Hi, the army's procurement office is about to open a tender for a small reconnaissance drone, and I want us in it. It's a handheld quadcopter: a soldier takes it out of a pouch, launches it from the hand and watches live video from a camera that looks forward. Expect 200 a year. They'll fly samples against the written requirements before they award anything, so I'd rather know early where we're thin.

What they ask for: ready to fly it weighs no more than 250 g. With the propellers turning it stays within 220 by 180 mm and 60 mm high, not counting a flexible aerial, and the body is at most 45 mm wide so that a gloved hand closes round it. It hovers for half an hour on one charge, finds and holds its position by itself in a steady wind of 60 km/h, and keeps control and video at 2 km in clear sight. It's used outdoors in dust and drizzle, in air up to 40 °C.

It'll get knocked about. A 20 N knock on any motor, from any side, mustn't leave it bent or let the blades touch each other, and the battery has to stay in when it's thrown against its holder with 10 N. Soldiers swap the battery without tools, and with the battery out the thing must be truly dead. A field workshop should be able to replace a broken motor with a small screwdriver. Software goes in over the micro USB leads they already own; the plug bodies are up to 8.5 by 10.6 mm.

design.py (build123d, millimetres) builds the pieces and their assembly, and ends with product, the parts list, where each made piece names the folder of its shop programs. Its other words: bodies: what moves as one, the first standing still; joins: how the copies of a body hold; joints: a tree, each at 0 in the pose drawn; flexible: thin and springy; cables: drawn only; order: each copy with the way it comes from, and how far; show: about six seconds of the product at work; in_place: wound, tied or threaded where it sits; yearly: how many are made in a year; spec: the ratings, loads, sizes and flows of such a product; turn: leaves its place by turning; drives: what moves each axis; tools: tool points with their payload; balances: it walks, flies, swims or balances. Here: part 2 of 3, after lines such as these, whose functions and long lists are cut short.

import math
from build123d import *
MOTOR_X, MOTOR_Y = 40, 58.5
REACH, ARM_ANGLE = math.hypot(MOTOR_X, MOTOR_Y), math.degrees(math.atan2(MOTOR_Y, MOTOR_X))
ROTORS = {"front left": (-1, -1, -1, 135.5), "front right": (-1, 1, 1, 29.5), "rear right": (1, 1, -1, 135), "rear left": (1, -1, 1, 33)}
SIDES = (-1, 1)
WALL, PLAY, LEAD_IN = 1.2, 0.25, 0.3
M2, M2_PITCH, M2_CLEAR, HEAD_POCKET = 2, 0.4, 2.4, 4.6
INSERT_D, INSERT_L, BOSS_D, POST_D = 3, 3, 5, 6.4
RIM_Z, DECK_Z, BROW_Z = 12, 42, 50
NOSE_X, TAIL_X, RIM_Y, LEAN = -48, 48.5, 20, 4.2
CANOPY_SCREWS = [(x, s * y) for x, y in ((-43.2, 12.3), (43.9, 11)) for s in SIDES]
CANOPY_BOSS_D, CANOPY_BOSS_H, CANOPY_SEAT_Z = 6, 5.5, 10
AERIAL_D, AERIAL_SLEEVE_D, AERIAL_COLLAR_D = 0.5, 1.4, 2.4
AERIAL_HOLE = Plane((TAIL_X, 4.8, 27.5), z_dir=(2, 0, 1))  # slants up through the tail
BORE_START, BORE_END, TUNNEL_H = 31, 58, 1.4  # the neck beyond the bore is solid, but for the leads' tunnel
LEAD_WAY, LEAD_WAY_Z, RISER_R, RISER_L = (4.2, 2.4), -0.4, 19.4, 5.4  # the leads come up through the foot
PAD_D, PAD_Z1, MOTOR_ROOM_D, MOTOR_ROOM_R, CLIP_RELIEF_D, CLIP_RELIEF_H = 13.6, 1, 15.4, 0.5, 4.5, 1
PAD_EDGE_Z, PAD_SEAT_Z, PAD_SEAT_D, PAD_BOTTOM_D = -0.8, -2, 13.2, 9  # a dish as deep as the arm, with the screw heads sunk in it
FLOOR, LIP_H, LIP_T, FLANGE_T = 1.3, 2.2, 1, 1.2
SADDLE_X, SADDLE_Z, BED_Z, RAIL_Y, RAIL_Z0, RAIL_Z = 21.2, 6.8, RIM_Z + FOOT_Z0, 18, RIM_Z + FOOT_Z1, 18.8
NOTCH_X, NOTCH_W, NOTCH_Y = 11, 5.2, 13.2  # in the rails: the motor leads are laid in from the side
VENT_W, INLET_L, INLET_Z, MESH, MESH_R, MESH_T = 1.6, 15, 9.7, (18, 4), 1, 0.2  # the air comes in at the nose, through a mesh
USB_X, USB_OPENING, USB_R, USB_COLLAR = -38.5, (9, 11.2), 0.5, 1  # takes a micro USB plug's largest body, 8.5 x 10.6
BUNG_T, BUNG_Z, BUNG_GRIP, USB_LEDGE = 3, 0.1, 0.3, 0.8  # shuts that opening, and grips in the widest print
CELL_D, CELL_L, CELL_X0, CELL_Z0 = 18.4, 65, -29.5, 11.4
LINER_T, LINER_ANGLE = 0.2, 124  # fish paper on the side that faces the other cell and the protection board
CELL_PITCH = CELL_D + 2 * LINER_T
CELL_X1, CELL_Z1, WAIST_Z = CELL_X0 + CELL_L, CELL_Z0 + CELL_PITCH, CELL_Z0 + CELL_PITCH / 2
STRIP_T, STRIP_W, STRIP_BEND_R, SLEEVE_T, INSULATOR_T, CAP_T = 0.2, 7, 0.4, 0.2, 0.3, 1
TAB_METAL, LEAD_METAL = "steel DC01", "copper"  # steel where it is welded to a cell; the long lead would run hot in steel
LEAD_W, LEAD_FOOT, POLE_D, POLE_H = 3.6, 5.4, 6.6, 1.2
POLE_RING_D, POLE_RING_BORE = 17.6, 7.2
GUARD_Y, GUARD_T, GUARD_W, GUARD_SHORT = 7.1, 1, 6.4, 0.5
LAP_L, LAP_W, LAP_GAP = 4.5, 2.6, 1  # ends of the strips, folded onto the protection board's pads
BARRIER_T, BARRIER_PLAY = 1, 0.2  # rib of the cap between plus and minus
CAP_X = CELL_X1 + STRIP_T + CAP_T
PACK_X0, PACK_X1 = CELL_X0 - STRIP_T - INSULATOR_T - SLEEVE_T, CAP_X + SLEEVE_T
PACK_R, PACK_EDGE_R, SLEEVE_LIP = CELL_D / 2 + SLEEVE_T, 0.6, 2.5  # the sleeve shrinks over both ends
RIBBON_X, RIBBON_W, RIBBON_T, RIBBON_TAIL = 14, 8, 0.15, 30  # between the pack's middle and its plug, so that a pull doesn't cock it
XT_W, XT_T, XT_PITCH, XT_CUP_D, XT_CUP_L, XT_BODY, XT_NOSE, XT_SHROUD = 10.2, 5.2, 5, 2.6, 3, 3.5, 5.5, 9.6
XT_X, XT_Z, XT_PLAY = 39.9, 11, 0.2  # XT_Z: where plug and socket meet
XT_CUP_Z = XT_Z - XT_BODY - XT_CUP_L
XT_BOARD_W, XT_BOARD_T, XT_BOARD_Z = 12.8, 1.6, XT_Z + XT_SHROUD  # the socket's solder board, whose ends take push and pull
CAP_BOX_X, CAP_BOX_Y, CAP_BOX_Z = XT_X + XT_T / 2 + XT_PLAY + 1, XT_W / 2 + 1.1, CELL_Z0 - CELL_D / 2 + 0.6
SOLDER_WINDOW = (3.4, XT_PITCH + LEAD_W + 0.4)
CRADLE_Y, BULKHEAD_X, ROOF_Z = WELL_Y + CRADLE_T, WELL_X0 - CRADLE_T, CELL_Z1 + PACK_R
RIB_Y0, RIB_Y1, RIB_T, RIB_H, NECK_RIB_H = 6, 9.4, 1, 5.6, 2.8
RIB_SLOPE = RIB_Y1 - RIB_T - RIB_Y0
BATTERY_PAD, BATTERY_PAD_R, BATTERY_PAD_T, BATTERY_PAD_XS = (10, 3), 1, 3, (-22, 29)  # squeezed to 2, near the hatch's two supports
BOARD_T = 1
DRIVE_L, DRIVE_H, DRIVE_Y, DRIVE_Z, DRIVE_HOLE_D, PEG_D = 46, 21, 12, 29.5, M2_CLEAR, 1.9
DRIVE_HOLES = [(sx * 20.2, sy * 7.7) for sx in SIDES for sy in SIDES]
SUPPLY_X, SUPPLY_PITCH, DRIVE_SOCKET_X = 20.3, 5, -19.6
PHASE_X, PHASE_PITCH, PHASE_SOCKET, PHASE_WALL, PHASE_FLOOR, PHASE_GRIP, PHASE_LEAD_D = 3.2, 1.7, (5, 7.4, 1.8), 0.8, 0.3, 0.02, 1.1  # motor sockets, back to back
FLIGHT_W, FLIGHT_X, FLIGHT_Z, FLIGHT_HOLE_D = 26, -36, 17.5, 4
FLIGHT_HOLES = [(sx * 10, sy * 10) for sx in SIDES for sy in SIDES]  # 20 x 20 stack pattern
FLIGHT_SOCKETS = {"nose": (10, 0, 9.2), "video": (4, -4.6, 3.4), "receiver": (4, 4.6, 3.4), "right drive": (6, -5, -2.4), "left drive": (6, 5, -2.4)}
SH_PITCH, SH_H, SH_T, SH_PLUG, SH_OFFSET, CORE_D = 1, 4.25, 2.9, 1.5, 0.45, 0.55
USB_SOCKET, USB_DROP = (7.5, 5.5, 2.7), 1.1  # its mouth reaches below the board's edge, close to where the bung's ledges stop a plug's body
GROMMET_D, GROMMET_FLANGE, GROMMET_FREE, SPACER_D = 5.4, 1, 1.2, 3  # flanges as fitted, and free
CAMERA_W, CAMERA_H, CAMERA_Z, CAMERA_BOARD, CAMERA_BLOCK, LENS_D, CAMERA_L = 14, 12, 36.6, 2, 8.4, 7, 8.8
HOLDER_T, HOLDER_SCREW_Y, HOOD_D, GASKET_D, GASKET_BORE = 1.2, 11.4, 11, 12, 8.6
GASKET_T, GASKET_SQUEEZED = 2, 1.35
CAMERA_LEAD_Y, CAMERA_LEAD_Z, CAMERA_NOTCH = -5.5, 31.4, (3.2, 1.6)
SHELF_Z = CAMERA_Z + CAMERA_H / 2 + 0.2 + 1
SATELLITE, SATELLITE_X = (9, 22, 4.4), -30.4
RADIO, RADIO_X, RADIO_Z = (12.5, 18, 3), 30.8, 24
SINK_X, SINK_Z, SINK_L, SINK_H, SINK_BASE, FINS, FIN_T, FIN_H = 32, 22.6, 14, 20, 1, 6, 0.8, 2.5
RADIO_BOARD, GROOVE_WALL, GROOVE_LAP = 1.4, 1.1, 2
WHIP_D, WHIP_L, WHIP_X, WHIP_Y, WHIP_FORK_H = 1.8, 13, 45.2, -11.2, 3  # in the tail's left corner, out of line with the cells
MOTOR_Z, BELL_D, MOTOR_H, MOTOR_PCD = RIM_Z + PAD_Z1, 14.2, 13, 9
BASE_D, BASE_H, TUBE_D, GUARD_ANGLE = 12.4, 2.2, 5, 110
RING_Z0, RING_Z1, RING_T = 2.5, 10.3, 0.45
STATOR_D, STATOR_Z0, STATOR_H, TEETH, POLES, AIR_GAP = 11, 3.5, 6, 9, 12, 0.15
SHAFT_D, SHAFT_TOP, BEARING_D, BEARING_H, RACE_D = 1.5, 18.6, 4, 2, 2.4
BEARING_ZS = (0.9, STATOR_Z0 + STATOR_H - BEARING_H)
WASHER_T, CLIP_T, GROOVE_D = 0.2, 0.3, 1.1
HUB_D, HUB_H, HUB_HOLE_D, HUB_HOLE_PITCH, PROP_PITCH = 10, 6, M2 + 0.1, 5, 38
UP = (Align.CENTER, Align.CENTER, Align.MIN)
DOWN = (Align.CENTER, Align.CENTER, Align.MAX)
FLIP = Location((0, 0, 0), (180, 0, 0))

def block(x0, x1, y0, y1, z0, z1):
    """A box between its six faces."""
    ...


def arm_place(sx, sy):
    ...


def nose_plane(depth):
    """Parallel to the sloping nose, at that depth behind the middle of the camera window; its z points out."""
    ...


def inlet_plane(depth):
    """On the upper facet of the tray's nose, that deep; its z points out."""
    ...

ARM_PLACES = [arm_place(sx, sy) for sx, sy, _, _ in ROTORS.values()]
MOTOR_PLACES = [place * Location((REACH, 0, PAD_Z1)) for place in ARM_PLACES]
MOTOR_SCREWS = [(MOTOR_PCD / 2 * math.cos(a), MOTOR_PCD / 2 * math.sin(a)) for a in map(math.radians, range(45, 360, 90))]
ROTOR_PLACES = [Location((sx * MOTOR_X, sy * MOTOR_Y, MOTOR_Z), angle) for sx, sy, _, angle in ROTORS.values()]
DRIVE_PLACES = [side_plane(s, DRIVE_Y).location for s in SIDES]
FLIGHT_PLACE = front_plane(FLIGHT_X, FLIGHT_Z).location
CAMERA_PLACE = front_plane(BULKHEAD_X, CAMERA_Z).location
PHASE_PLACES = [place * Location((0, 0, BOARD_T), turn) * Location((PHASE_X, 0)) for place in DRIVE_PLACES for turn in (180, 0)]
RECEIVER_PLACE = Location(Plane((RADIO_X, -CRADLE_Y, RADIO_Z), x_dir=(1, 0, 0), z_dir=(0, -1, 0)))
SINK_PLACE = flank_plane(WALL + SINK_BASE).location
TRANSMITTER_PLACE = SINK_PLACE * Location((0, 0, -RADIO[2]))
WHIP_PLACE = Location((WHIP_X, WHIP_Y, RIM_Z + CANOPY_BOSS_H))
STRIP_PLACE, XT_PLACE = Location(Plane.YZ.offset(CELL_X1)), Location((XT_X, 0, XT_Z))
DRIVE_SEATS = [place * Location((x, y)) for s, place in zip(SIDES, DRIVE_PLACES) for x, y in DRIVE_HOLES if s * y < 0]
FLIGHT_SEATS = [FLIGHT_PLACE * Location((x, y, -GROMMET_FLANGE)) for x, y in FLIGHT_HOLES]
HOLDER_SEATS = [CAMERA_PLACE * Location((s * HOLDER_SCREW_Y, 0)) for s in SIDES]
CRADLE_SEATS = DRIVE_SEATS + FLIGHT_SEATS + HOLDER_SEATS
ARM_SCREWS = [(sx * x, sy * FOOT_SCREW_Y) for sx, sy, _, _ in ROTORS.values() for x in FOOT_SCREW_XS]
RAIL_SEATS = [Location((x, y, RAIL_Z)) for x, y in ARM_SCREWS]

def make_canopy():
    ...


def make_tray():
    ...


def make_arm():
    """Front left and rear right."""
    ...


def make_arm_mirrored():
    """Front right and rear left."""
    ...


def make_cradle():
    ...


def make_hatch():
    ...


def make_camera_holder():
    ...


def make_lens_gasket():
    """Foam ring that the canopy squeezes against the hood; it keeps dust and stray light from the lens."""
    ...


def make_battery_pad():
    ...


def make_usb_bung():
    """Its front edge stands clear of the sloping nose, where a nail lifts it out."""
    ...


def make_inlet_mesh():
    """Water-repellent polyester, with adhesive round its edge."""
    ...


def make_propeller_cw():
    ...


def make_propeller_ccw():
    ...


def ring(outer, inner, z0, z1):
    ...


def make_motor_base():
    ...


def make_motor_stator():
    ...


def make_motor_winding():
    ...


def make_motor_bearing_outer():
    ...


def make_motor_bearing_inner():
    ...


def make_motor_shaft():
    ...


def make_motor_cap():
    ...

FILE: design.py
def make_motor_ring():
    return ring(BELL_D, BELL_D - 2 * RING_T, RING_Z0, RING_Z1)


def make_motor_magnet():
    with BuildPart() as magnet:
        with BuildSketch(Plane.XZ):
            with Locations((STATOR_D / 2 + AIR_GAP, STATOR_Z0)):
                Rectangle(BELL_D / 2 - RING_T - STATOR_D / 2 - AIR_GAP, STATOR_H, align=Align.MIN)
        revolve(axis=Axis.Z, revolution_arc=0.8 * 360 / POLES)
    return magnet.part


def make_motor_washer():
    return ring(RACE_D, SHAFT_D, BEARING_ZS[0] - WASHER_T, BEARING_ZS[0])


def make_motor_clip():
    with BuildPart() as clip:
        add(ring(2.8, GROOVE_D, BEARING_ZS[0] - WASHER_T - CLIP_T, BEARING_ZS[0] - WASHER_T))
        add(block(0, 2, -0.4, 0.4, 0, 1), mode=Mode.SUBTRACT)
    return clip.part


# ================================================================ Battery pack
def pack_section(grow, x):
    with BuildSketch(Plane.YZ.offset(x)) as section:
        with Locations((0, WAIST_Z)):
            SlotCenterToCenter(CELL_PITCH, CELL_D + 2 * grow, rotation=90)
    return section.sketch


def make_cell():
    """18650, plus on top."""
    with BuildPart() as cell:
        Cylinder(CELL_D / 2, CELL_L - POLE_H, align=UP)
        chamfer(cell.edges().filter_by(GeomType.CIRCLE), 0.4)
        Cylinder(POLE_D / 2, CELL_L, align=UP)
    return cell.part


def make_pole_ring():
    """Card that keeps the strips off the can's rim, which is the cell's minus."""
    return ring(POLE_RING_D, POLE_RING_BORE, 0, INSULATOR_T)


def make_cell_liner():
    """Curls up from the origin, round a cell that lies along x."""
    with BuildPart() as liner:
        with BuildSketch(Plane.XZ):
            Rectangle(CELL_L - POLE_H, LINER_T, align=Align.MIN)
        revolve(axis=Axis((0, 0, CELL_PITCH / 2), (1, 0, 0)), revolution_arc=LINER_ANGLE)
    return liner.part


# Flats of the strips: across the craft, and height. A lap is given by the height of its middle.
LAP_Y = GUARD_Y + GUARD_T - STRIP_BEND_R  # where a lap's bend begins
LINK_LAP, TAB_LAP, MINUS_LAP = WAIST_Z, WAIST_Z + (LAP_W + LAP_GAP) / 2, WAIST_Z - (LAP_W + LAP_GAP) / 2
LINK_FLAT = [(-STRIP_W / 2, CELL_Z0 - 3), (STRIP_W / 2, CELL_Z0 - 3), (STRIP_W / 2, LINK_LAP - LAP_W / 2), (LAP_Y, LINK_LAP - LAP_W / 2), (LAP_Y, LINK_LAP + LAP_W / 2),
             (STRIP_W / 2, LINK_LAP + LAP_W / 2), (STRIP_W / 2, CELL_Z1 + 3), (-STRIP_W / 2, CELL_Z1 + 3)]
TAB_FLAT = [(-3, CELL_Z1 - 1), (3, TAB_LAP - LAP_W / 2), (LAP_Y, TAB_LAP - LAP_W / 2), (LAP_Y, TAB_LAP + LAP_W / 2), (LAP_Y - 0.6, TAB_LAP + LAP_W / 2), (2, CELL_Z1 + 3), (-3, CELL_Z1 + 3)]
LEAD_Z = XT_CUP_Z + STRIP_BEND_R  # where a lead's bend begins
LEAD_Y0, LEAD_Y1 = (XT_PITCH - LEAD_W) / 2, (XT_PITCH + LEAD_W) / 2
PLUS_FLAT = [(-LEAD_Y1, LEAD_Z), (-LEAD_Y0, LEAD_Z), (-LEAD_Y0, CELL_Z0 - 3), (2, CELL_Z0 - 2), (2, CELL_Z0 + 3), (-LEAD_Y1, CELL_Z0 + 3)]
MINUS_FLAT = [(LEAD_Y0, LEAD_Z), (LEAD_Y1, LEAD_Z), (LEAD_Y1, LEAD_Z + 0.3), (LAP_Y, CELL_Z0 - 3.4), (LAP_Y, MINUS_LAP - LAP_W / 2), (LAP_Y, MINUS_LAP + LAP_W / 2),
              (4.7, MINUS_LAP + LAP_W / 2), (4.7, CELL_Z0 - 2.1), (2.6, CELL_Z0 - 4.4), (LEAD_Y0, CELL_Z0 - 5)]


def bent_end(plane, length, width):
    """An end that runs on along the plane's x from its origin, on the inner face, and is bent square toward the plane's y."""
    outer = STRIP_BEND_R + STRIP_T
    with BuildPart() as end:
        with BuildSketch(plane):
            with Locations((0, STRIP_BEND_R)):
                Circle(outer)
                Circle(STRIP_BEND_R, mode=Mode.SUBTRACT)
                Rectangle(outer, outer, align=(Align.MIN, Align.MAX), mode=Mode.INTERSECT)
            with Locations((STRIP_BEND_R, STRIP_BEND_R)):
                Rectangle(STRIP_T, length - outer, align=Align.MIN)
        extrude(amount=width / 2, both=True)
    return end.part


def strip(flat, foot=None, lap=None, way=-1):
    """A strip in the plane of the cell ends (x across, y up); foot: the x of an end that is bent out under the plug; lap: the y of one that is folded that way along z."""
    with BuildPart() as part:
        with BuildSketch():
            Polygon(*flat, align=None)
        extrude(amount=STRIP_T)
        if foot is not None:
            add(bent_end(Plane((foot, LEAD_Z, STRIP_T), x_dir=(0, -1, 0), z_dir=(-1, 0, 0)), LEAD_FOOT, LEAD_W))
        if lap is not None:
            add(bent_end(Plane((LAP_Y, lap, STRIP_T * (way > 0)), x_dir=(1, 0, 0), z_dir=(0, -way, 0)), LAP_L, LAP_W))
    return part.part


def make_link_strip():
    return strip(LINK_FLAT, lap=LINK_LAP, way=1)


def make_cell_tab():
    return strip(TAB_FLAT, lap=TAB_LAP)


def make_plus_lead():
    return strip(PLUS_FLAT, foot=-XT_PITCH / 2)


def make_minus_lead():
    return strip(MINUS_FLAT, foot=XT_PITCH / 2, lap=MINUS_LAP)


def make_protection_board():
    """Lies on the liners in the waist between the cells, with pads at each end of its outer face."""
    with BuildPart() as board:
        add(block(CELL_X0 + GUARD_SHORT, CELL_X1 - GUARD_SHORT, GUARD_Y, GUARD_Y + GUARD_T, WAIST_Z - GUARD_W / 2, WAIST_Z + GUARD_W / 2))
        with Locations(Plane((CELL_X0 + CELL_L / 2, GUARD_Y + GUARD_T, WAIST_Z), x_dir=(1, 0, 0), z_dir=(0, 1, 0))):
            with GridLocations(8, 0, 6, 1):
                Box(5, GUARD_W - 1.2, GUARD_T, align=UP)
    return board.part


def make_pack_insulator():
    with BuildPart() as disc:
        with BuildSketch():
            SlotCenterToCenter(CELL_PITCH, CELL_D - 2 * INSULATOR_T, rotation=90)
        extrude(amount=INSULATOR_T)
    return disc.part


def pack_body(grow):
    """What the sleeve covers, with the edges that it rounds."""
    with BuildPart() as body:
        extrude(pack_section(grow, PACK_X0 + SLEEVE_T - grow), amount=PACK_X1 - PACK_X0 - 2 * (SLEEVE_T - grow))
        fillet([e for e in body.edges() if e.bounding_box().size.X < 1], PACK_EDGE_R + grow)
    return body.part


def make_pack_sleeve():
    with BuildPart() as sleeve:
        add(pack_body(SLEEVE_T))
        add(pack_body(0), mode=Mode.SUBTRACT)
        extrude(pack_section(-SLEEVE_LIP, PACK_X0), amount=PACK_X1 - PACK_X0, mode=Mode.SUBTRACT)
        add(block(CAP_X - PACK_EDGE_R, PACK_X1, -RIM_Y, RIM_Y, 0, XT_Z + 1), mode=Mode.SUBTRACT)  # trimmed round the plug's housing
    return sleeve.part


def make_pull_ribbon():
    """Stuck once round the pack; its end is doubled and lies folded along the belly."""
    with BuildPart() as ribbon:
        extrude(pack_section(SLEEVE_T + RIBBON_T, RIBBON_X), amount=RIBBON_W / 2, both=True)
        with BuildSketch(Plane.XY.offset(CELL_Z0 - PACK_R - RIBBON_T / 2)):
            with Locations((RIBBON_X + RIBBON_W / 2, 0)):
                Rectangle(RIBBON_TAIL + RIBBON_W, RIBBON_W, align=(Align.MAX, Align.CENTER))
        extrude(amount=-2 * RIBBON_T)
        extrude(pack_section(SLEEVE_T, RIBBON_X), amount=RIBBON_W / 2, both=True, mode=Mode.SUBTRACT)
    return ribbon.part


def lead_room(x):
    """Room in the cap for the leads and the plug's cups, from that x on."""
    return block(x, XT_X + SOLDER_WINDOW[0] / 2, -SOLDER_WINDOW[1] / 2, SOLDER_WINDOW[1] / 2, XT_CUP_Z - 0.6, XT_Z - XT_BODY)


def make_pack_cap():
    face, bore = CAP_X - CAP_T, POLE_D / 2 + BARRIER_PLAY
    with BuildPart() as cap:
        extrude(pack_section(0, face), amount=CAP_T)
        fillet(cap.edges().group_by(Axis.X)[-1], PACK_EDGE_R)
        with BuildSketch(Plane.YZ.offset(face)):  # wedge that is glued into the free waist
            with Locations((-6.5, WAIST_Z)):
                Rectangle(4.6, 8)
            with Locations((0, CELL_Z0), (0, CELL_Z1)):
                Circle(CELL_D / 2 + LINER_T + 0.05, mode=Mode.SUBTRACT)
        extrude(amount=-10)
        add(block(CAP_X - PACK_EDGE_R, CAP_BOX_X, -CAP_BOX_Y, CAP_BOX_Y, CAP_BOX_Z, XT_Z - 0.2))
        chamfer(cap.edges().group_by(Axis.X)[-1], 2 * LEAD_IN)
        with Locations((XT_X, 0, XT_Z - XT_BODY)):  # XT30 pocket
            Box(XT_T + 2 * XT_PLAY, XT_W + 2 * XT_PLAY, XT_BODY, align=UP, mode=Mode.SUBTRACT)
        add(lead_room(CELL_X1), mode=Mode.SUBTRACT)
        with Locations((XT_X, 0, CAP_BOX_Z)):  # the iron reaches the plug's cups from below
            Box(*SOLDER_WINDOW, XT_CUP_Z - CAP_BOX_Z, align=UP, mode=Mode.SUBTRACT)
        add(block(face, XT_X + SOLDER_WINDOW[0] / 2, -BARRIER_T / 2, BARRIER_T / 2, XT_CUP_Z - 0.6, XT_Z - XT_BODY))  # barrier between the leads
        with BuildSketch(Plane.YZ.offset(face)):  # it runs on round the plus pole, and stands on the pole ring
            with Locations((0, CELL_Z0)):
                Circle(bore + BARRIER_T)
                Circle(bore, mode=Mode.SUBTRACT)
            with Locations((-BARRIER_T / 2, CELL_Z0 + 2.2)):
                Rectangle(CELL_D, CELL_D, align=(Align.MIN, Align.MAX), mode=Mode.INTERSECT)
            with Locations((0, XT_CUP_Z - 0.6)):
                Rectangle(BARRIER_T, CELL_Z0 - bore - BARRIER_T / 2 - XT_CUP_Z + 0.6, align=(Align.CENTER, Align.MIN))
        extrude(amount=INSULATOR_T - POLE_H - STRIP_T)
    return cap.part


def make_potting():
    """Fills the cap round the leads and cups, and closes the soldering window."""
    with BuildPart() as resin:
        add(lead_room(CAP_X))
        with Locations((XT_X, 0, CAP_BOX_Z)):
            Box(*SOLDER_WINDOW, XT_CUP_Z - CAP_BOX_Z, align=UP)
        for piece in (make_pack_cap(), STRIP_PLACE * make_plus_lead(), STRIP_PLACE * make_minus_lead(), XT_PLACE * make_battery_plug()):
            add(piece, mode=Mode.SUBTRACT)
    return resin.part


def xt30_outline(inset):
    """One end is chamfered, which keys the plug."""
    with BuildSketch() as outline:
        Rectangle(XT_T - 2 * inset, XT_W - 2 * inset)
        chamfer(outline.vertices().group_by(Axis.Y)[-1], 1.2 - inset / 2)
    return outline.sketch


def make_battery_plug():
    with BuildPart() as plug:
        extrude(xt30_outline(0), amount=-XT_BODY)
        extrude(xt30_outline(0.75), amount=XT_NOSE)
        chamfer(plug.edges().group_by(Axis.Z)[-1], 0.4)
        with Locations(*[(0, s * XT_PITCH / 2, -XT_BODY) for s in SIDES]):
            Cylinder(XT_CUP_D / 2, XT_CUP_L, align=DOWN)
        with Locations(*[(0, s * XT_PITCH / 2, XT_NOSE) for s in SIDES]):
            Hole(1, XT_NOSE)
    return plug.part


def make_battery_socket():
    with BuildPart() as socket:
        extrude(xt30_outline(0), amount=XT_SHROUD)
        extrude(xt30_outline(0.7), amount=XT_NOSE + 0.2, mode=Mode.SUBTRACT)
        chamfer(socket.faces().sort_by(Axis.Z)[0].inner_wires()[0].edges(), LEAD_IN)
        with Locations(*[(0, s * XT_PITCH / 2, 1) for s in SIDES]):
            Cylinder(1, XT_NOSE, align=UP)
        with Locations((0, 0, XT_SHROUD)):
            Box(XT_T, XT_BOARD_W, XT_BOARD_T, align=UP)
            with GridLocations(0, XT_PITCH, 1, 2):
                Cylinder(XT_CUP_D / 2, XT_CUP_L, align=UP)
    return socket.part


# ================================================================ Electronics
def bare_board(length, height, radius, holes, d):
    with BuildPart() as board:
        with BuildSketch():
            RectangleRounded(length, height, radius)
            with Locations(*holes):
                Circle(d / 2, mode=Mode.SUBTRACT)
        extrude(amount=BOARD_T)
    return board.part


DRIVE_CORNER_R, FLIGHT_CORNER_R = 2, 3


def make_motor_board():
    return bare_board(DRIVE_L, DRIVE_H, DRIVE_CORNER_R, DRIVE_HOLES, DRIVE_HOLE_D)


def make_flight_board():
    return bare_board(FLIGHT_W, FLIGHT_W, FLIGHT_CORNER_R, FLIGHT_HOLES, FLIGHT_HOLE_D)


def upright_connector(ways):
    """JST SH top-entry socket with its plug in."""
    with BuildPart() as connector:
        Box(ways * SH_PITCH + 2, SH_T, SH_H, align=UP)
        Box(ways * SH_PITCH + 1, SH_T - 0.9, SH_H + SH_PLUG, align=UP)
    return connector.part


def make_connector_6():
    return upright_connector(6)


def make_connector_4():
    return upright_connector(4)


def make_connector_10():
    return upright_connector(10)


def make_motor_socket():
    """Low wire-to-board socket, 3 ways, mated from above; the wires leave toward +x."""
    length, width, height = PHASE_SOCKET
    with BuildPart() as socket:
        Box(length, width, height, align=UP)
        with Locations((0, 0, PHASE_FLOOR)):
            Box(length - 2 * PHASE_WALL, width - 2 * PHASE_WALL, height, align=UP, mode=Mode.SUBTRACT)
            with Locations((length / 2, 0)):
                Box(length, 2 * PHASE_PITCH + PHASE_LEAD_D + 0.3, height, align=UP, mode=Mode.SUBTRACT)
    return socket.part


def make_motor_plug():
    """Its nose is narrower than its body, and fits the socket one way only."""
    length, width, height = PHASE_SOCKET
    with BuildPart() as plug:
        with BuildSketch(Plane.XY.offset(PHASE_FLOOR)):
            Rectangle(length - 2 * PHASE_WALL + PHASE_GRIP, width - 2 * PHASE_WALL + PHASE_GRIP)
            Rectangle(length / 2, 2 * PHASE_PITCH + PHASE_LEAD_D + 0.3, align=(Align.MIN, Align.CENTER))
        extrude(amount=height - PHASE_FLOOR)
    return plug.part


def make_side_connector():
    """JST SH side-entry socket, 6 ways, with its plug in; the mouth faces -x."""
    with BuildPart() as connector:
        add(block(-SH_H + 1.7, 1.7, -4, 4, 0, SH_T))
        add(block(-SH_H + 1.7 - SH_PLUG, 0, -3.5, 3.5, 0.45, SH_T - 0.45))
    return connector.part


def make_usb_socket():
    """Micro-B, lying on the board; the mouth faces -y."""
    width, length, height = USB_SOCKET
    with BuildPart() as socket:
        add(block(-width / 2, width / 2, 0, length, 0, height))
        add(block(-width / 2 + 0.25, width / 2 - 0.25, -1, length - 0.7, 0.35, height - 0.35), mode=Mode.SUBTRACT)
        add(block(-1.9, 1.9, 1, length - 0.5, 1.5, 2.1))  # tongue with the contacts
    return socket.part


def make_grommet():
    with BuildPart() as grommet:
        add(ring(GROMMET_D, SPACER_D, -GROMMET_FREE, BOARD_T + GROMMET_FREE))
        add(ring(2 * GROMMET_D, FLIGHT_HOLE_D, 0, BOARD_T), mode=Mode.SUBTRACT)
    return grommet.part


def make_spacer():
    """Takes the screw's force, and sets the squeeze of the grommet."""
    return ring(SPACER_D, M2 + 0.1, -GROMMET_FLANGE, BOARD_T + GROMMET_FLANGE)


def make_camera():
    with BuildPart() as camera:
        Box(CAMERA_W, CAMERA_H, CAMERA_BOARD, align=UP)
        Cylinder(CAMERA_BLOCK / 2, CAMERA_BOARD + 3, align=UP)
        Cylinder(LENS_D / 2, CAMERA_L - 0.6, align=UP)  # M7 lens barrel
        chamfer(camera.edges().group_by(Axis.Z)[-1], 0.7)
    return camera.part


def make_camera_lens():
    with BuildPart() as lens:
        with Locations((0, 0, CAMERA_L + 0.2 - 4)):
            Sphere(4)
        split(bisect_by=Plane.XY.offset(CAMERA_L - 0.6))
    return lens.part


def make_satellite_module():
    length, width, height = SATELLITE
    with BuildPart() as module:
        Box(length, width, 1.4, align=UP)
        Box(length - 1.5, width - 2, height, align=UP)  # ceramic patch
        chamfer(module.edges().group_by(Axis.Z)[-1], 0.4)
    return module.part


def radio(can):
    """A board with a shield can of that height along the craft's z."""
    length, height, thick = RADIO
    with BuildPart() as module:
        Box(length, height, RADIO_BOARD, align=UP)
        Box(length - 2.5, can, thick, align=UP)
    return module.part


def make_video_transmitter():
    return radio(12)


def make_control_receiver():
    return radio(9)


def make_heat_sink():
    with BuildPart() as sink:
        Box(SINK_L, SINK_H, SINK_BASE, align=UP)
        with GridLocations((SINK_L - FIN_T) / (FINS - 1), 0, FINS, 1):
            Box(FIN_T, SINK_H, SINK_BASE + FIN_H, align=UP)
    return sink.part


def make_video_antenna():
    with BuildPart() as whip:
        Cylinder(WHIP_D / 2, WHIP_L, align=UP)
        fillet(whip.edges().group_by(Axis.Z)[-1], 0.6)
    return whip.part


AERIAL_PLUG = (2.6, 1.2, 2.6)
AERIAL_ROOT = (RADIO_X + 4.5, -CRADLE_Y - RADIO_BOARD - AERIAL_PLUG[1] / 2, RADIO_Z + 6.5)
AERIAL_OUTSIDE = [(53.2, 5.2, 30.3), (58, 5, 32.6), (65.7, 4.7, 34), (72, 4, 34.3), (75.3, 2.4, 34.2), (81, -3.4, 33.4), (88, -11.8, 31.8), (95, -22, 29.5)]


def make_aerial():
    """Quarter-wave wire, with a tab for the receiver and a sleeve in the tail, whose collar takes a pull."""
    way, entry, leave = AERIAL_HOLE.z_dir, AERIAL_HOLE.offset(-3).origin, AERIAL_HOLE.offset(0.8).origin
    with BuildPart() as aerial:
        with BuildLine() as path:
            Spline(AERIAL_ROOT, (39.3, -11, 28.6), (40.6, -7.6, 26.4), (43.4, -3, 25.4), (43.8, 2.4, 25.4), entry, tangents=((1, 0, 0), way))
            Line(entry, leave)
            Spline(leave, *AERIAL_OUTSIDE, tangents=(way, Vector(AERIAL_OUTSIDE[-1]) - Vector(AERIAL_OUTSIDE[-2])))
        with BuildSketch(Plane(AERIAL_ROOT, z_dir=(1, 0, 0))):
            Circle(AERIAL_D / 2)
        sweep(path=path.line)
        with Locations(AERIAL_HOLE.offset(-2.8)):
            Cylinder(AERIAL_SLEEVE_D / 2, 3.2, align=UP)
            Cylinder(AERIAL_COLLAR_D / 2, 0.8, align=UP)
        with Locations(AERIAL_ROOT):
            Box(*AERIAL_PLUG)
    return aerial.part


# ================================================================ Fasteners
def pan_screw(length):
    """ISO 7045, M2."""
    head_d, head_h, point = 4, 1.6, 0.24
    with BuildPart() as screw:
        with BuildSketch(Plane.XZ):
            with BuildLine():
                Polyline((0.3 * head_d, head_h), (0, head_h), (0, -length), (M2 / 2 - point, -length), (M2 / 2, point - length), (M2 / 2, 0), (head_d / 2, 0), (head_d / 2, 0.45 * head_h))
                RadiusArc((head_d / 2, 0.45 * head_h), (0.3 * head_d, head_h), -0.6 * head_h)
            make_face()
        revolve(axis=Axis.Z)
        with Locations((0, 0, head_h)):  # cross recess
            Box(2, 0.5, 1, align=DOWN, mode=Mode.SUBTRACT)
            Box(0.5, 2, 1, align=DOWN, mode=Mode.SUBTRACT)
    return screw.part


def make_motor_screw():
    return pan_screw(5)


def make_driver_screw():
    return pan_screw(4)


def make_propeller_screw():
    """Ends 0.3 short of the bell's inner face, clear of the windings."""
    return pan_screw(8)


def make_frame_screw():
    return pan_screw(5)


def make_arm_screw():
    return pan_screw(12)


def make_board_screw():
    return pan_screw(6)


def make_insert():
    return ring(INSERT_D, M2, -INSERT_L, 0)


# ================================================================ Places
def socket_places(ways):
    return [FLIGHT_PLACE * Location((x, y + SH_OFFSET, BOARD_T)) for n, x, y in FLIGHT_SOCKETS.values() if n == ways]


def pad_places():
    """On the middle of each rib's sloping face."""
    return [Location((x, s * (RIB_Y0 + RIB_SLOPE / 2), FLOOR + RIB_SLOPE / 2), (s * 45, 0, 0)) for x in BATTERY_PAD_XS for s in SIDES]


def liner_places():
    """Each is centred on the side of its cell that faces the other."""
    start = Location((0, 0, -CELL_PITCH / 2))
    return [Location((x, 0, z), (turn - LINER_ANGLE / 2, 0, 0)) * start for x, z, turn in ((CELL_X0, CELL_Z0, 180), (CELL_X0 + POLE_H, CELL_Z1, 0))]


def arm_places(hand):
    return [place for place, rotor in zip(ARM_PLACES, ROTORS.values()) if rotor[2] == hand]


def propeller_places(hand):
    return [place * Location((0, 0, MOTOR_H)) for place, rotor in zip(ROTOR_PLACES, ROTORS.values()) if rotor[2] == hand]


CELL_PLACES = [Location(Plane((CELL_X0, 0, CELL_Z0), z_dir=(1, 0, 0))), Location(Plane((CELL_X1, 0, CELL_Z1), z_dir=(-1, 0, 0)))]

if __name__ == "__main__":
    arm, arm_mirrored, cw, ccw = make_arm(), make_arm_mirrored(), make_propeller_cw(), make_propeller_ccw()
    base, stator, winding, shaft, cap = make_motor_base(), make_motor_stator(), make_motor_winding(), make_motor_shaft(), make_motor_cap()
    flux_ring, magnet, washer, clip = make_motor_ring(), make_motor_magnet(), make_motor_washer(), make_motor_clip()
    outer_race, inner_race = make_motor_bearing_outer(), make_motor_bearing_inner()
    cell, pole_ring, pad, grommet, spacer, motor_board = make_cell(), make_pole_ring(), make_battery_pad(), make_grommet(), make_spacer(), make_motor_board()
    connector_6, connector_4, side_connector = make_connector_6(), make_connector_4(), make_side_connector()
    liner, motor_socket, motor_plug, driver_screw = make_cell_liner(), make_motor_socket(), make_motor_plug(), make_driver_screw()
    propeller_screw = make_propeller_screw()
    motor_screw, frame_screw, arm_screw, board_screw, insert = make_motor_screw(), make_frame_screw(), make_arm_screw(), make_board_screw(), make_insert()
    assembly = Compound(children=[
        Location() * make_tray(),  # Tray-1
        Location() * make_canopy(),  # Canopy-1
        Location() * make_cradle(),  # Cradle-1
        Location() * make_hatch(),  # Hatch-1
        Location() * make_camera_holder(),  # Camera holder-1
        Location((USB_X, 0, BUNG_Z)) * make_usb_bung(),  # USB bung-1
        inlet_plane(MESH_T).location * make_inlet_mesh(),  # Inlet mesh-1
        *[place * arm for place in arm_places(-1)],  # Arm
        *[place * arm_mirrored for place in arm_places(1)],  # Arm mirrored
        *[place * cw for place in propeller_places(-1)],  # Propeller CW
        *[place * ccw for place in propeller_places(1)],  # Propeller CCW
        *[place * base for place in MOTOR_PLACES],  # Motor base
        *[place * stator for place in MOTOR_PLACES],  # Motor stator
        *[place * winding for place in MOTOR_PLACES],  # Motor winding
        *[place * Location((0, 0, z)) * outer_race for place in MOTOR_PLACES for z in BEARING_ZS],  # Motor bearing outer
        *[place * Location((0, 0, z)) * inner_race for place in ROTOR_PLACES for z in BEARING_ZS],  # Motor bearing inner
        *[place * shaft for place in ROTOR_PLACES],  # Motor shaft
        *[place * cap for place in ROTOR_PLACES],  # Motor cap
        *[place * flux_ring for place in ROTOR_PLACES],  # Motor ring
        *[place * Location((0, 0, 0), k * 360 / POLES) * magnet for place in ROTOR_PLACES for k in range(POLES)],  # Motor magnet
        *[place * washer for place in ROTOR_PLACES],  # Motor washer
        *[place * clip for place in ROTOR_PLACES],  # Motor clip
        *[place * cell for place in CELL_PLACES],  # Cell
        *[place * Location((0, 0, CELL_L - POLE_H)) * pole_ring for place in CELL_PLACES],  # Pole ring
        *[place * liner for place in liner_places()],  # Cell liner
        Location(Plane.YZ.offset(CELL_X0 - STRIP_T)) * make_link_strip(),  # Link strip-1
        STRIP_PLACE * make_cell_tab(),  # Cell tab-1
        STRIP_PLACE * make_plus_lead(),  # Plus lead-1
        STRIP_PLACE * make_minus_lead(),  # Minus lead-1
        Location() * make_protection_board(),  # Protection board-1
        Location(Plane.YZ.offset(PACK_X0 + SLEEVE_T)) * Location((0, WAIST_Z)) * make_pack_insulator(),  # Pack insulator-1
        Location() * make_pack_sleeve(),  # Pack sleeve-1
        Location() * make_pull_ribbon(),  # Pull ribbon-1
        Location() * make_pack_cap(),  # Pack cap-1
        Location() * make_potting(),  # Potting-1
        XT_PLACE * make_battery_plug(),  # Battery plug-1
        XT_PLACE * make_battery_socket(),  # Battery socket-1
        *[place * pad for place in pad_places()],  # Battery pad
        *[place * motor_board for place in DRIVE_PLACES],  # Motor board
        *[place * Location((DRIVE_SOCKET_X, 0, BOARD_T)) * side_connector for place in DRIVE_PLACES],  # Side connector
        *[place * motor_socket for place in PHASE_PLACES],  # Motor socket
        *[place * motor_plug for place in PHASE_PLACES],  # Motor plug
        FLIGHT_PLACE * make_flight_board(),  # Flight board-1
        *[place * connector_6 for place in socket_places(6)],  # Connector 6
        *[place * connector_4 for place in socket_places(4)],  # Connector 4
        socket_places(10)[0] * make_connector_10(),  # Connector 10-1
        FLIGHT_PLACE * Location((0, -FLIGHT_W / 2 - USB_DROP, BOARD_T)) * make_usb_socket(),  # USB socket-1
        *[FLIGHT_PLACE * Location(at) * grommet for at in FLIGHT_HOLES],  # Grommet
        *[FLIGHT_PLACE * Location(at) * spacer for at in FLIGHT_HOLES],  # Spacer
        CAMERA_PLACE * make_camera(),  # Camera-1
        CAMERA_PLACE * make_camera_lens(),  # Camera lens-1
        nose_plane(WALL + GASKET_SQUEEZED).location * make_lens_gasket(),  # Lens gasket-1
        Location((SATELLITE_X, 0, SHELF_Z)) * make_satellite_module(),  # Satellite module-1
        TRANSMITTER_PLACE * make_video_transmitter(),  # Video transmitter-1
        SINK_PLACE * make_heat_sink(),  # Heat sink-1
        RECEIVER_PLACE * make_control_receiver(),  # Control receiver-1
        WHIP_PLACE * make_video_antenna(),  # Video antenna-1
        Location() * make_aerial(),  # Aerial-1
        *[place * Location((x, y, PAD_SEAT_Z - PAD_Z1)) * FLIP * motor_screw for place in MOTOR_PLACES for x, y in MOTOR_SCREWS],  # Motor screw
        *[seat * Location((0, 0, BOARD_T)) * driver_screw for seat in DRIVE_SEATS],  # Driver screw
        *[place * Location((s * HUB_HOLE_PITCH / 2, 0, MOTOR_H + HUB_H)) * propeller_screw for place in ROTOR_PLACES for s in SIDES],  # Propeller screw
        *[seat * insert for seat in RAIL_SEATS],  # Insert
        *[Location((x, y, RIM_Z)) * FLIP * insert for x, y in CANOPY_SCREWS],  # Insert
        *[seat * insert for seat in CRADLE_SEATS],  # Insert

        *[Location((x, y, SADDLE_Z)) * FLIP * arm_screw for x, y in ARM_SCREWS],  # Arm screw
        *[Location((x, y, CANOPY_SEAT_Z)) * FLIP * frame_screw for x, y in CANOPY_SCREWS],  # Frame screw
        *[seat * Location((0, 0, BOARD_T + 2 * GROMMET_FLANGE)) * board_screw for seat in FLIGHT_SEATS],  # Board screw
        *[seat * Location((0, 0, CAMERA_BOARD + HOLDER_T)) * board_screw for seat in HOLDER_SEATS],  # Board screw
    ])


# ================================================================ Product
def copies(name, first, last):
    return [f"{name}-{k}" for k in range(first, last + 1)]


def motor_fixed(k):
    return [f"Motor base-{k}", f"Motor stator-{k}", f"Motor winding-{k}", *copies("Motor bearing outer", 2 * k - 1, 2 * k)]


def motor_turning(k):
    return [f"Motor {name}-{k}" for name in ("shaft", "cap", "ring", "washer", "clip")] + copies("Motor bearing inner", 2 * k - 1, 2 * k) + copies("Motor magnet", POLES * (k - 1) + 1, POLES * k)


def cable(d, finish, *points):
    return {"d": d, "finish": finish, "through": [["frame", [round(v, 2) for v in at], [round(v, 3) for v in Vector(way).normalized()]] for at, way in points]}


def bend(start, way, end, way_on):
    """Three points of a quarter turn."""
    start, end, way, way_on = Vector(start), Vector(end), Vector(way).normalized(), Vector(way_on).normalized()
    middle, corner = (start + end) / 2, start + way * way.dot(end - start)
    return (start, way), (middle + (corner - middle) * (math.sqrt(2) - 1), end - start), (end, way_on)


def flowing(first, between, last):
    """From one end to the other, each a place and a direction, smoothly through the places between."""
    places = [Vector(at) for at in (first[0], *between, last[0])]
    return first, *[(at, (at - before).normalized() + (after - at).normalized()) for before, at, after in zip(places, places[1:], places[2:])], last


def motor_lead(sx, sy, k):
    """One of three: from the winding along the arm, up through its foot and the rail's notch, to a plug on the motor board."""
    place, beside = arm_place(sx, sy), -sx * sy * k * (PHASE_LEAD_D + 0.02)
    on_arm = lambda r, z: (place * Location((r, beside, z))).position
    inward, up, over_parts, face = (-sx * MOTOR_X, -sy * MOTOR_Y, 0), (0, 0, 1), DRIVE_Y + BOARD_T + 2.1, PAD_Z1 + PHASE_LEAD_D / 2 + 0.02
    upright = lambda z: (sx * (NOTCH_X + 1.3 * k), sy * over_parts, z)
    plug = (sx * (PHASE_X + PHASE_SOCKET[0] / 2), sy * (DRIVE_Y + BOARD_T + 1.05), DRIVE_Z + k * PHASE_PITCH)
    return cable(PHASE_LEAD_D, "black rubber", (on_arm(REACH - 5, face), inward), (on_arm(BORE_END, face), inward), (on_arm(BORE_START, LEAD_WAY_Z), inward),
                 *bend(on_arm(RISER_R + 2.8, LEAD_WAY_Z), inward, on_arm(RISER_R - 0.9, LEAD_WAY_Z + 3.7), up), (upright(RAIL_Z + 1.5), up),
                 *bend(upright(DRIVE_Z - 5.3 + 0.4 * k), up, plug, (-sx, -sy * 0.2, 0)))


# side and pole: the places that a supply lead passes, and its direction at the board
SUPPLY_WAYS = {(-1, -1): ([(39.6, -3.9, 29.6), (39.4, -9.1, 35.2), (35.5, -12.7, 37.3), (27.1, -14.5, 36.2)], (-0.7, 0.2, -0.7)),
               (1, 1): ([(39.6, 4.7, 29.2), (39.7, 8.5, 34.6), (35.8, 12.3, 37.8), (27, 14.1, 36.9)], (-0.7, -0.2, -0.7)),
               (-1, 1): ([(41.2, -0.4, 29.6), (41, -8, 32.5), (36, -13, 34.2), (28.4, -14.9, 33.4), (23.6, -14.9, 30.7)], (-0.5, 0.25, -0.8)),
               (1, -1): ([(43.2, 0, 30.6), (42.6, 7.2, 33.5), (36.5, 13, 35), (27.9, 15.3, 35.7), (22.5, 15.4, 32.6)], (-0.3, -0.3, -0.9))}


def supply_lead(side, pole):
    """From a pin of the battery socket, round the well's rear wall and over the radio, to a motor board. pole -1 is plus, which is the upper terminal on the left."""
    upper, (between, way), d = side * pole, SUPPLY_WAYS[side, pole], 1.6
    pin = (XT_X - upper * d / 2, pole * XT_PITCH / 2, XT_BOARD_Z + XT_CUP_L)
    terminal = (SUPPLY_X, side * (DRIVE_Y + BOARD_T + 0.9), DRIVE_Z + upper * SUPPLY_PITCH / 2)
    return cable(d, "red rubber" if pole < 0 else "black rubber", *flowing((pin, (0, 0, 1)), between, (terminal, way)))


def plug_end(name, shift=0):
    _, x, y = FLIGHT_SOCKETS[name]
    return (FLIGHT_PLACE * Location((x + shift, y + SH_OFFSET, BOARD_T + SH_H + SH_PLUG))).position


def harness(colours, *points):
    """30 AWG cores side by side. Each point: place, direction, and the step from one core to the next."""
    middle = (len(colours) - 1) / 2
    return [cable(CORE_D, f"{colour} rubber", *[(Vector(at) + Vector(step) * (k - middle), way) for at, way, step in points]) for k, colour in enumerate(colours)]


def drive_lead(side):
    plug, upright = plug_end("left drive" if side < 0 else "right drive"), (0, 0, CORE_D)
    return harness(("red", "black", "white", "white", "blue", "yellow")[::side],
                   (plug, (-0.5, side * 0.1, 0.85), (0, -side * SH_PITCH, 0)), ((-44, side * 6.6, 19), (0, side * 0.55, 0.8), (0, -side * 0.65, 0.2)),
                   ((-41.6, side * 11.7, 20.8), (0.8, side * 0.6, 0), upright), ((-36, side * 13.7, 21.2), (1, side * 0.1, 0.3), upright),
                   ((-30, side * 14.3, 26.2), (1, 0, 1), (-0.4, 0, 0.45)), ((DRIVE_SOCKET_X - SH_H + 1.7 - SH_PLUG, side * 14.45, DRIVE_Z), (1, 0, 0), (0, 0, SH_PITCH)))


def radio_lead(side):
    plug, upright = plug_end("receiver" if side < 0 else "video"), (0, 0, CORE_D)
    end = RECEIVER_PLACE * Location((0.6 - RADIO[0] / 2, -3.2, RADIO_BOARD + 0.2)) if side < 0 else TRANSMITTER_PLACE * Location((RADIO[0] / 2, -1.4, RADIO_BOARD + 0.2))
    return harness(("red", "black", "yellow", "white")[::side],
                   (plug, (-0.6, side * 0.5, 0.6), (0, -side * SH_PITCH, 0)), ((-44.4, side * 8.6, 23.2), (0.1, side, 0), (0, -side * 0.2, CORE_D)),
                   ((-41.6, side * 13.1, 23), (0.8, side * 0.6, -0.1), upright), ((-34, side * 15, 21.5), (1, side * 0.2, -0.1), upright),
                   ((-20, side * 16.4, RAIL_Z + 1.3), (1, 0, 0), upright), ((19, side * 16.4, RAIL_Z + 1.3), (1, 0, 0), upright),
                   (end.position, (0.6, 1, 0) if side < 0 else (1, 0, 0), (0, 0, SH_PITCH)))


def camera_lead():
    """Ways 7 to 10 of the nose plug."""
    across = (0, -CORE_D, 0)
    return harness(("red", "black", "yellow", "white"), (plug_end("nose", 3), (-0.6, -0.2, 0.8), (0, -SH_PITCH, 0)), ((-42.6, -4.3, 30.3), (0.7, -0.3, 0.65), across),
                   ((-38, CAMERA_LEAD_Y, CAMERA_LEAD_Z), (1, 0, 0), across), ((BULKHEAD_X - CAMERA_BOARD, CAMERA_LEAD_Y, CAMERA_LEAD_Z), (1, 0, 0), across))


def satellite_lead():
    """Ways 1 to 6 of the nose plug."""
    across = (0, -CORE_D, 0)
    return harness(("red", "black", "white", "green", "blue", "yellow"), (plug_end("nose", -2), (-0.55, 0.25, 0.8), (0, -SH_PITCH, 0)), ((-42.6, 7, 31.4), (0.3, 0.6, 0.75), (0, -0.5, 0.3)),
                   ((-38.6, 8.2, 40), (0.45, 0, 0.9), across), ((SATELLITE_X - SATELLITE[0] / 2, 7.6, SHELF_Z + 0.8), (0.9, 0, 0.5), (0, -SH_PITCH, 0)))


def antenna_lead():
    """Coax from the transmitter, with a loop of slack for plugging it before the canopy comes down."""
    start = (TRANSMITTER_PLACE * Location((-RADIO[0] / 2, -3, RADIO_BOARD / 2))).position
    end = (WHIP_X, WHIP_Y + WHIP_D / 2, RIM_Z + CANOPY_BOSS_H + 1.6)
    return cable(0.8, "black rubber", *flowing((start, (1, -0.2, 0)), [(42.5, 13.2, 21.8), (45.6, 10.6, 27), (46.5, 5.2, 24.6), (45.4, 0.6, 21.2), (45, -5.5, 20.8)], (end, (0, -1, -0.3))))


ARMS = ["Arm-1", "Arm mirrored-1", "Arm-2", "Arm mirrored-2"]
PROPELLERS = ["Propeller CW-1", "Propeller CCW-1", "Propeller CW-2", "Propeller CCW-2"]
MOTOR = "brushless outrunner motor 1106, 5500 KV, 8.4 V, 4 A peak, shaft 1.5"
CAMERA = "video camera module 14 x 12 with M7 lens, 5 V 0.4 W"
PROPELLER = {"material": "PA6", "finish": "black plastic", "grams": 0.8}
NYLON = {"material": "PA12", "finish": "#2c2d2e plastic"}
TURNS = lambda turns: {name: turns * 360 for name in ROTORS}

product = {
    "name": "Palm-sized reconnaissance quadcopter",
    "yearly": 200,
    "balances": True,
    "pieces": {
        "Tray": {"folder": "tray", **NYLON},
        "Canopy": {"folder": "canopy", **NYLON},
        "Cradle": {"folder": "cradle", **NYLON},
        "Hatch": {"folder": "hatch", **NYLON},
        "Camera holder": {"folder": "camera_holder", **NYLON},
        "Pack cap": {"folder": "pack_cap", **NYLON},
        "Arm": {"folder": "arm", "material": "PA12", "finish": "#1f2122 plastic"},
        "Arm mirrored": {"folder": "arm_mirrored", "material": "PA12", "finish": "#1f2122 plastic"},
        "Motor board": {"folder": "motor_board", "material": "FR4", "finish": "green plastic"},
        "Flight board": {"folder": "flight_board", "material": "FR4", "finish": "green plastic"},
        "Link strip": {"folder": "link_strip", "material": TAB_METAL, "finish": "nickel"},
        "Cell tab": {"folder": "cell_tab", "material": TAB_METAL, "finish": "nickel"},
        "Plus lead": {"folder": "plus_lead", "material": TAB_METAL, "finish": "nickel"},
        "Minus lead": {"folder": "minus_lead", "material": LEAD_METAL, "finish": "tin"},
        "Pole ring": {"folder": "pole_ring", "material": "card", "finish": "#3c6b5a card"},
        "Pack insulator": {"folder": "pack_insulator", "material": "card", "finish": "#3c6b5a card"},
        "Cell liner": {"folder": "cell_liner", "material": "card", "finish": "#3c6b5a card"},
        "USB bung": {"folder": "usb_bung", "material": "silicone", "finish": "black rubber"},
        "Inlet mesh": {"folder": "inlet_mesh", "material": "fabric", "finish": "black fabric"},
        "Battery pad": {"folder": "battery_pad", "material": "foam", "finish": "black foam"},
        "Lens gasket": {"folder": "lens_gasket", "material": "foam", "finish": "black foam"},
        "Propeller CW": {"bought": "two-blade nylon propeller 3 x 1.5 inch, clockwise, push fit on a 1.5 mm shaft, T-mount", **PROPELLER},
        "Propeller CCW": {"bought": "two-blade nylon propeller 3 x 1.5 inch, anticlockwise, push fit on a 1.5 mm shaft, T-mount", **PROPELLER},
        "Motor base": {"bought": MOTOR, "material": "aluminium 7075", "finish": "#a82a1e paint", "grams": 0.9,
                       "threads": [{"male": False, "d": M2, "pitch": M2_PITCH, "from": [x, y, 0], "to": [x, y, BASE_H]} for x, y in MOTOR_SCREWS]},
        "Motor stator": {"bought": MOTOR, "material": "silicon steel", "finish": "steel", "grams": 1.6},
        "Motor winding": {"bought": MOTOR, "material": "copper", "finish": "copper", "grams": 1.1},
        "Motor bearing outer": {"bought": MOTOR, "material": "bearing steel", "finish": "steel", "grams": 0.08},
        "Motor bearing inner": {"bought": MOTOR, "material": "bearing steel", "finish": "steel", "grams": 0.04},
        "Motor shaft": {"bought": MOTOR, "material": "stainless steel 420", "finish": "chrome", "grams": 0.25},
        "Motor cap": {"bought": MOTOR, "material": "aluminium 7075", "finish": "black anodised", "grams": 0.6,
                      "threads": [{"male": False, "d": M2, "pitch": M2_PITCH, "from": [x, y, MOTOR_H], "to": [x, y, RING_Z1 + 0.4]}
                                  for x, y in ((HUB_HOLE_PITCH / 2, 0), (0, HUB_HOLE_PITCH / 2), (-HUB_HOLE_PITCH / 2, 0), (0, -HUB_HOLE_PITCH / 2))]},
        "Motor ring": {"bought": MOTOR, "material": "steel", "finish": "nickel", "grams": 1.2},
        "Motor magnet": {"bought": MOTOR, "material": "neodymium", "finish": "nickel", "grams": 0.11},
        "Motor washer": {"bought": MOTOR, "material": "brass", "finish": "brass", "grams": 0.005},
        "Motor clip": {"bought": MOTOR, "material": "spring steel", "finish": "blackened steel", "grams": 0.01},
        "Cell": {"bought": "CELL 18650", "material": "steel", "finish": "#7a4a34 plastic", "grams": 48.5},  # high-drain lithium-ion, 3.6 V 3 Ah, 20 A
        "Protection board": {"bought": "2S lithium-ion protection board 20 A with thermistor and balancer", "material": "FR4", "finish": "green plastic", "grams": 1.6},
        "Pack sleeve": {"bought": "PVC heat-shrink sleeve 60 flat x 78", "material": "PVC", "finish": "#27508c plastic", "grams": 1.8, "flexible": True},  # 72 long once shrunk
        "Pull ribbon": {"bought": "self-adhesive polyester ribbon 8 x 0.15, 170 long", "material": "fabric", "finish": "#c0281e fabric", "grams": 0.2},
        "Potting": {"bought": "epoxy potting resin, 0.13 ml", "material": "resin", "finish": "black plastic", "grams": 0.15},
        "Battery plug": {"bought": "XT30U-F plug, 30 A peak", "material": "PA6", "finish": "yellow plastic", "grams": 0.8},
        "Battery socket": {"bought": "XT30UPB-M socket on its solder board, 30 A peak", "material": "PA6", "finish": "yellow plastic", "grams": 1},
        "Motor socket": {"bought": "low wire-to-board socket, 3 ways, 1.7 pitch, 4 A", "material": "PA6", "finish": "white plastic", "grams": 0.08},
        "Motor plug": {"bought": "crimp plug for a low wire-to-board socket, 3 ways, 1.7 pitch, 4 A", "material": "PA6", "finish": "white plastic", "grams": 0.07},
        "Connector 6": {"bought": "JST SH top-entry socket and plug, 6 ways, 1 A", "material": "PA6", "finish": "white plastic", "grams": 0.2},
        "Connector 4": {"bought": "JST SH top-entry socket and plug, 4 ways, 1 A", "material": "PA6", "finish": "white plastic", "grams": 0.15},
        "Connector 10": {"bought": "JST SH top-entry socket and plug, 10 ways, 1 A", "material": "PA6", "finish": "white plastic", "grams": 0.3},
        "Side connector": {"bought": "JST SH side-entry socket and plug, 6 ways, 1 A", "material": "PA6", "finish": "white plastic", "grams": 0.2},
        "USB socket": {"bought": "micro USB type B socket for a board's edge", "material": "steel", "finish": "nickel", "grams": 0.3},
        "Grommet": {"bought": "silicone damping grommet, bore 3, for a 4 mm hole in a 1 mm board", "material": "silicone", "finish": "blue rubber", "grams": 0.05},
        "Spacer": {"bought": "brass spacer sleeve for M2, 3 x 2.1 x 3", "material": "brass", "finish": "brass", "grams": 0.09},
        "Camera": {"bought": CAMERA, "material": "ABS", "finish": "black plastic", "grams": 1.6},
        "Camera lens": {"bought": CAMERA, "material": "glass", "finish": "clear", "grams": 0.05},
        "Satellite module": {"bought": "GNSS receiver with compass and ceramic patch, 5 V 0.2 W", "material": "ceramic", "finish": "#c9b596 paint", "grams": 2.6},
        "Video transmitter": {"bought": "5.8 GHz video transmitter module, 5 V 1.5 W", "material": "FR4", "finish": "nickel", "grams": 1.5},
        "Heat sink": {"bought": "extruded aluminium heat sink 14 x 20 x 3.5", "material": "aluminium 6063-T6", "finish": "black anodised", "grams": 1.4},
        "Control receiver": {"bought": "868 MHz control receiver module, 5 V 0.3 W", "material": "FR4", "finish": "nickel", "grams": 1},
        "Video antenna": {"bought": "5.8 GHz whip antenna", "material": "copper", "finish": "black plastic", "grams": 0.2},
        "Aerial": {"bought": "868 MHz quarter-wave wire aerial", "material": "copper", "finish": "#55585a plastic", "grams": 0.2, "flexible": True},
        # every screw is fitted with a threadlocker that suits plastics
        "Motor screw": {"bought": "ISO7045 M2x5", "finish": "blackened steel"},
        "Driver screw": {"bought": "ISO7045 M2x4", "finish": "blackened steel"},
        "Propeller screw": {"bought": "ISO7045 M2x8", "finish": "blackened steel"},
        "Frame screw": {"bought": "ISO7045 M2x5", "finish": "blackened steel"},
        "Arm screw": {"bought": "ISO7045 M2x12", "finish": "blackened steel"},
        "Board screw": {"bought": "ISO7045 M2x6", "finish": "blackened steel"},
        "Insert": {"bought": "INSERT M2x3"},
    },
    "bodies": {"frame": ["Tray-1"], **{f"{name} rotor": [*motor_turning(k), PROPELLERS[k - 1], *copies("Propeller screw", 2 * k - 1, 2 * k)] for k, name in enumerate(ROTORS, 1)}},
    "joints": [{"name": name, "type": "hinge", "on": "frame", "moves": f"{name} rotor", "at": [sx * MOTOR_X, sy * MOTOR_Y, MOTOR_Z + STATOR_Z0], "axis": [0, 0, hand]}
               for name, (sx, sy, hand, _) in ROTORS.items()],
    # Direct drive, 1.74 mN m an ampere. Hover takes 3.5 mN m at 19,000 rpm; the controller limits the current to the motor's 4 A, which lifts 1.9 times the weight
    # at 26,000 rpm. A rotor that the wind unloads runs up to 31,000 rpm.
    "drives": [{"joint": name, "by": [f"Motor stator-{k}", f"Motor ring-{k}"], "rated": 0.004, "peak": 0.0069, "speed": 186000, "brake": False} for k, name in enumerate(ROTORS, 1)],
    # The camera is fixed and is the only payload; its mass is among the pieces
    "tools": [{"on": "Camera-1", "at": [BULKHEAD_X - CAMERA_L, 0, CAMERA_Z], "payload_kg": 0}],
    "joins": [
        *[[prop, f"Motor shaft-{k}", "press"] for k, prop in enumerate(PROPELLERS, 1)],  # the bell is backed with a finger while they go on
        # the inserts are knurled, and melted in with a hot tip
        *[[insert_copy, "Canopy-1", "press"] for insert_copy in copies("Insert", 9, 12)],
        *[[insert_copy, "Cradle-1", "press"] for insert_copy in copies("Insert", 1, 8) + copies("Insert", 13, 22)],
        ["Hatch-1", "Tray-1", "snap"], ["USB bung-1", "Tray-1", "press"], ["Inlet mesh-1", "Tray-1", "glue"],
        *[[pad_copy, "Hatch-1", "glue"] for pad_copy in copies("Battery pad", 1, 4)],  # self-adhesive
        # resistance spot welds, two on each pole, through the strip's plating
        ["Link strip-1", "Cell-1", "weld"], ["Link strip-1", "Cell-2", "weld"], ["Cell tab-1", "Cell-2", "weld"], ["Plus lead-1", "Cell-1", "weld"],
        *[[strip_copy, "Protection board-1", "solder"] for strip_copy in ("Link strip-1", "Cell tab-1", "Minus lead-1")],
        ["Plus lead-1", "Battery plug-1", "solder"], ["Minus lead-1", "Battery plug-1", "solder"],
        *[[f"Cell liner-{k}", f"Cell-{k}", "glue"] for k in (1, 2)],  # self-adhesive
        # a bead along each waist, so that the strips carry no load
        ["Cell liner-1", "Cell liner-2", "glue"], *[[piece, f"Cell liner-{k}", "glue"] for piece in ("Protection board-1", "Pack cap-1") for k in (1, 2)],
        ["Battery plug-1", "Pack cap-1", "glue"], ["Pull ribbon-1", "Pack sleeve-1", "glue"],
        ["Potting-1", "Pack cap-1", "glue"], ["Pack insulator-1", "Link strip-1", "glue"], *[[f"Pole ring-{k}", f"Cell-{k}", "glue"] for k in (1, 2)],
        ["Pack sleeve-1", "Pack cap-1", "crimp"],  # it slides on wide, and is shrunk with hot air over cells and cap
        ["Battery socket-1", "Cradle-1", "glue"], ["Video antenna-1", "Canopy-1", "glue"],  # the socket is glued with a pack plugged in, which aligns it
        ["Heat sink-1", "Video transmitter-1", "glue"], ["Video transmitter-1", "Cradle-1", "glue"],  # heat-conducting epoxy on the can; silicone in the grooves
        # these two are stuck on with thin double-sided tape, which isn't drawn
        ["Control receiver-1", "Cradle-1", "glue"], ["Satellite module-1", "Camera holder-1", "glue"],
        ["Camera-1", "Camera holder-1", "glue"],  # a bead of silicone takes up its play
        ["Camera lens-1", "Camera-1", "glue"],  # the glass comes fitted in the camera's barrel
        ["Lens gasket-1", "Camera holder-1", "glue"], ["Aerial-1", "Control receiver-1", "solder"],
        *[[connector, "Flight board-1", "solder"] for connector in (*copies("Connector 6", 1, 2), *copies("Connector 4", 1, 2), "Connector 10-1", "USB socket-1")],
        *[[f"Side connector-{k}", f"Motor board-{k}", "solder"] for k in (1, 2)],
        *[[f"Motor socket-{k}", f"Motor board-{(k + 1) // 2}", "solder"] for k in range(1, 5)],
        *[[f"Motor plug-{k}", f"Motor socket-{k}", "press"] for k in range(1, 5)],
    ],
    # Rails
    #   Battery, 7.2 V (6 to 8.4), 5.8 A in hover, 17 A peak: cells, protection board, XT30; pulling the pack is the hard isolation.
    #     The protection board breaks the minus, and senses both ends and the middle of the pack; the pack is charged outside, through its plug.
    #     It is there for shorts and storage: the four current limits add up to less than its 20 A, and the craft lands at 6 V, a volt above its cut-off.
    #     Two 20 AWG leads to each motor board, 8 A peak; from there 0.5 A on to the flight board, through a 1 A fuse and the 6-way lead.
    #   5 V, 0.5 A drawn: step-down converter on the flight board, for camera, satellite module, video transmitter and control receiver.
    #   3.3 V, 0.1 A drawn: regulator on the flight board, for processor, gyroscope and barometer. The 5 V rail and USB each feed it through a diode,
    #     so that USB powers nothing else; the USB lines have surge diodes.
    # Motors: each has a sensorless controller on the motor board of its side: three push-pull gate drivers on the battery, six transistors, and a shunt
    #   whose comparator ends each pulse at 4.5 A, which is 4 A on average, with the rotor blocked too. Three 24 AWG leads run through its arm to a keyed plug.
    #   In hover each loses 2.7 W, which its propeller's wash carries off. There are no brakes and no encoders; the controllers commutate on the back voltage.
    # Compass: the pack's current makes 3.4 uT an ampere there, always along y. The controllers report speed and current on the 6-way lead, and the
    #   flight board takes that field off, by a factor measured on each craft; the offset of each pack's cans is learnt against the satellite track.
    # Stop: the 6-way lead carries ARM, which is pulled low and switches the controllers' supply; unarmed, resistors at the gate drivers hold every bridge open.
    #   The flight board raises ARM only after a launch command, an upward toss and free fall, and drops it once the craft has landed or at a stop command.
    # One 10-way plug serves the nose, one core to a way: 1 to 6 satellite module and compass (5 V, ground, UART, I2C), 7 to 10 camera (5 V, ground, video, control).
    # Video transmitter: 4-way lead (5 V, ground, video, control), coax to its antenna. Until the craft is armed its control line holds it at 25 mW, 0.4 W of heat, since no propeller cools its heat sink yet.
    "cables": [
        *[motor_lead(sx, sy, k) for sx, sy, _, _ in ROTORS.values() for k in (-1, 0, 1)],
        *[supply_lead(side, pole) for side in SIDES for pole in SIDES],
        *[core for side in SIDES for core in drive_lead(side) + radio_lead(side)],
        cable(CORE_D, "red rubber", ((CELL_X1 - 0.3, 0, CELL_Z0 + 3.4), (-0.1, 0, 1)), ((CELL_X1 - 0.5, 2.6, WAIST_Z - 1.2), (0, 0.85, 0.5)),
              ((CELL_X1 - 1.6, GUARD_Y, WAIST_Z), (-0.2, 1, 0))),  # the pack's plus, to its protection
        *camera_lead(),
        *satellite_lead(),
        antenna_lead(),
    ],
    "order": [
        {"put": ["Tray-1"]},
        {"put": ["Inlet mesh-1"], "from": [-1, 0, 0], "travel": 8},
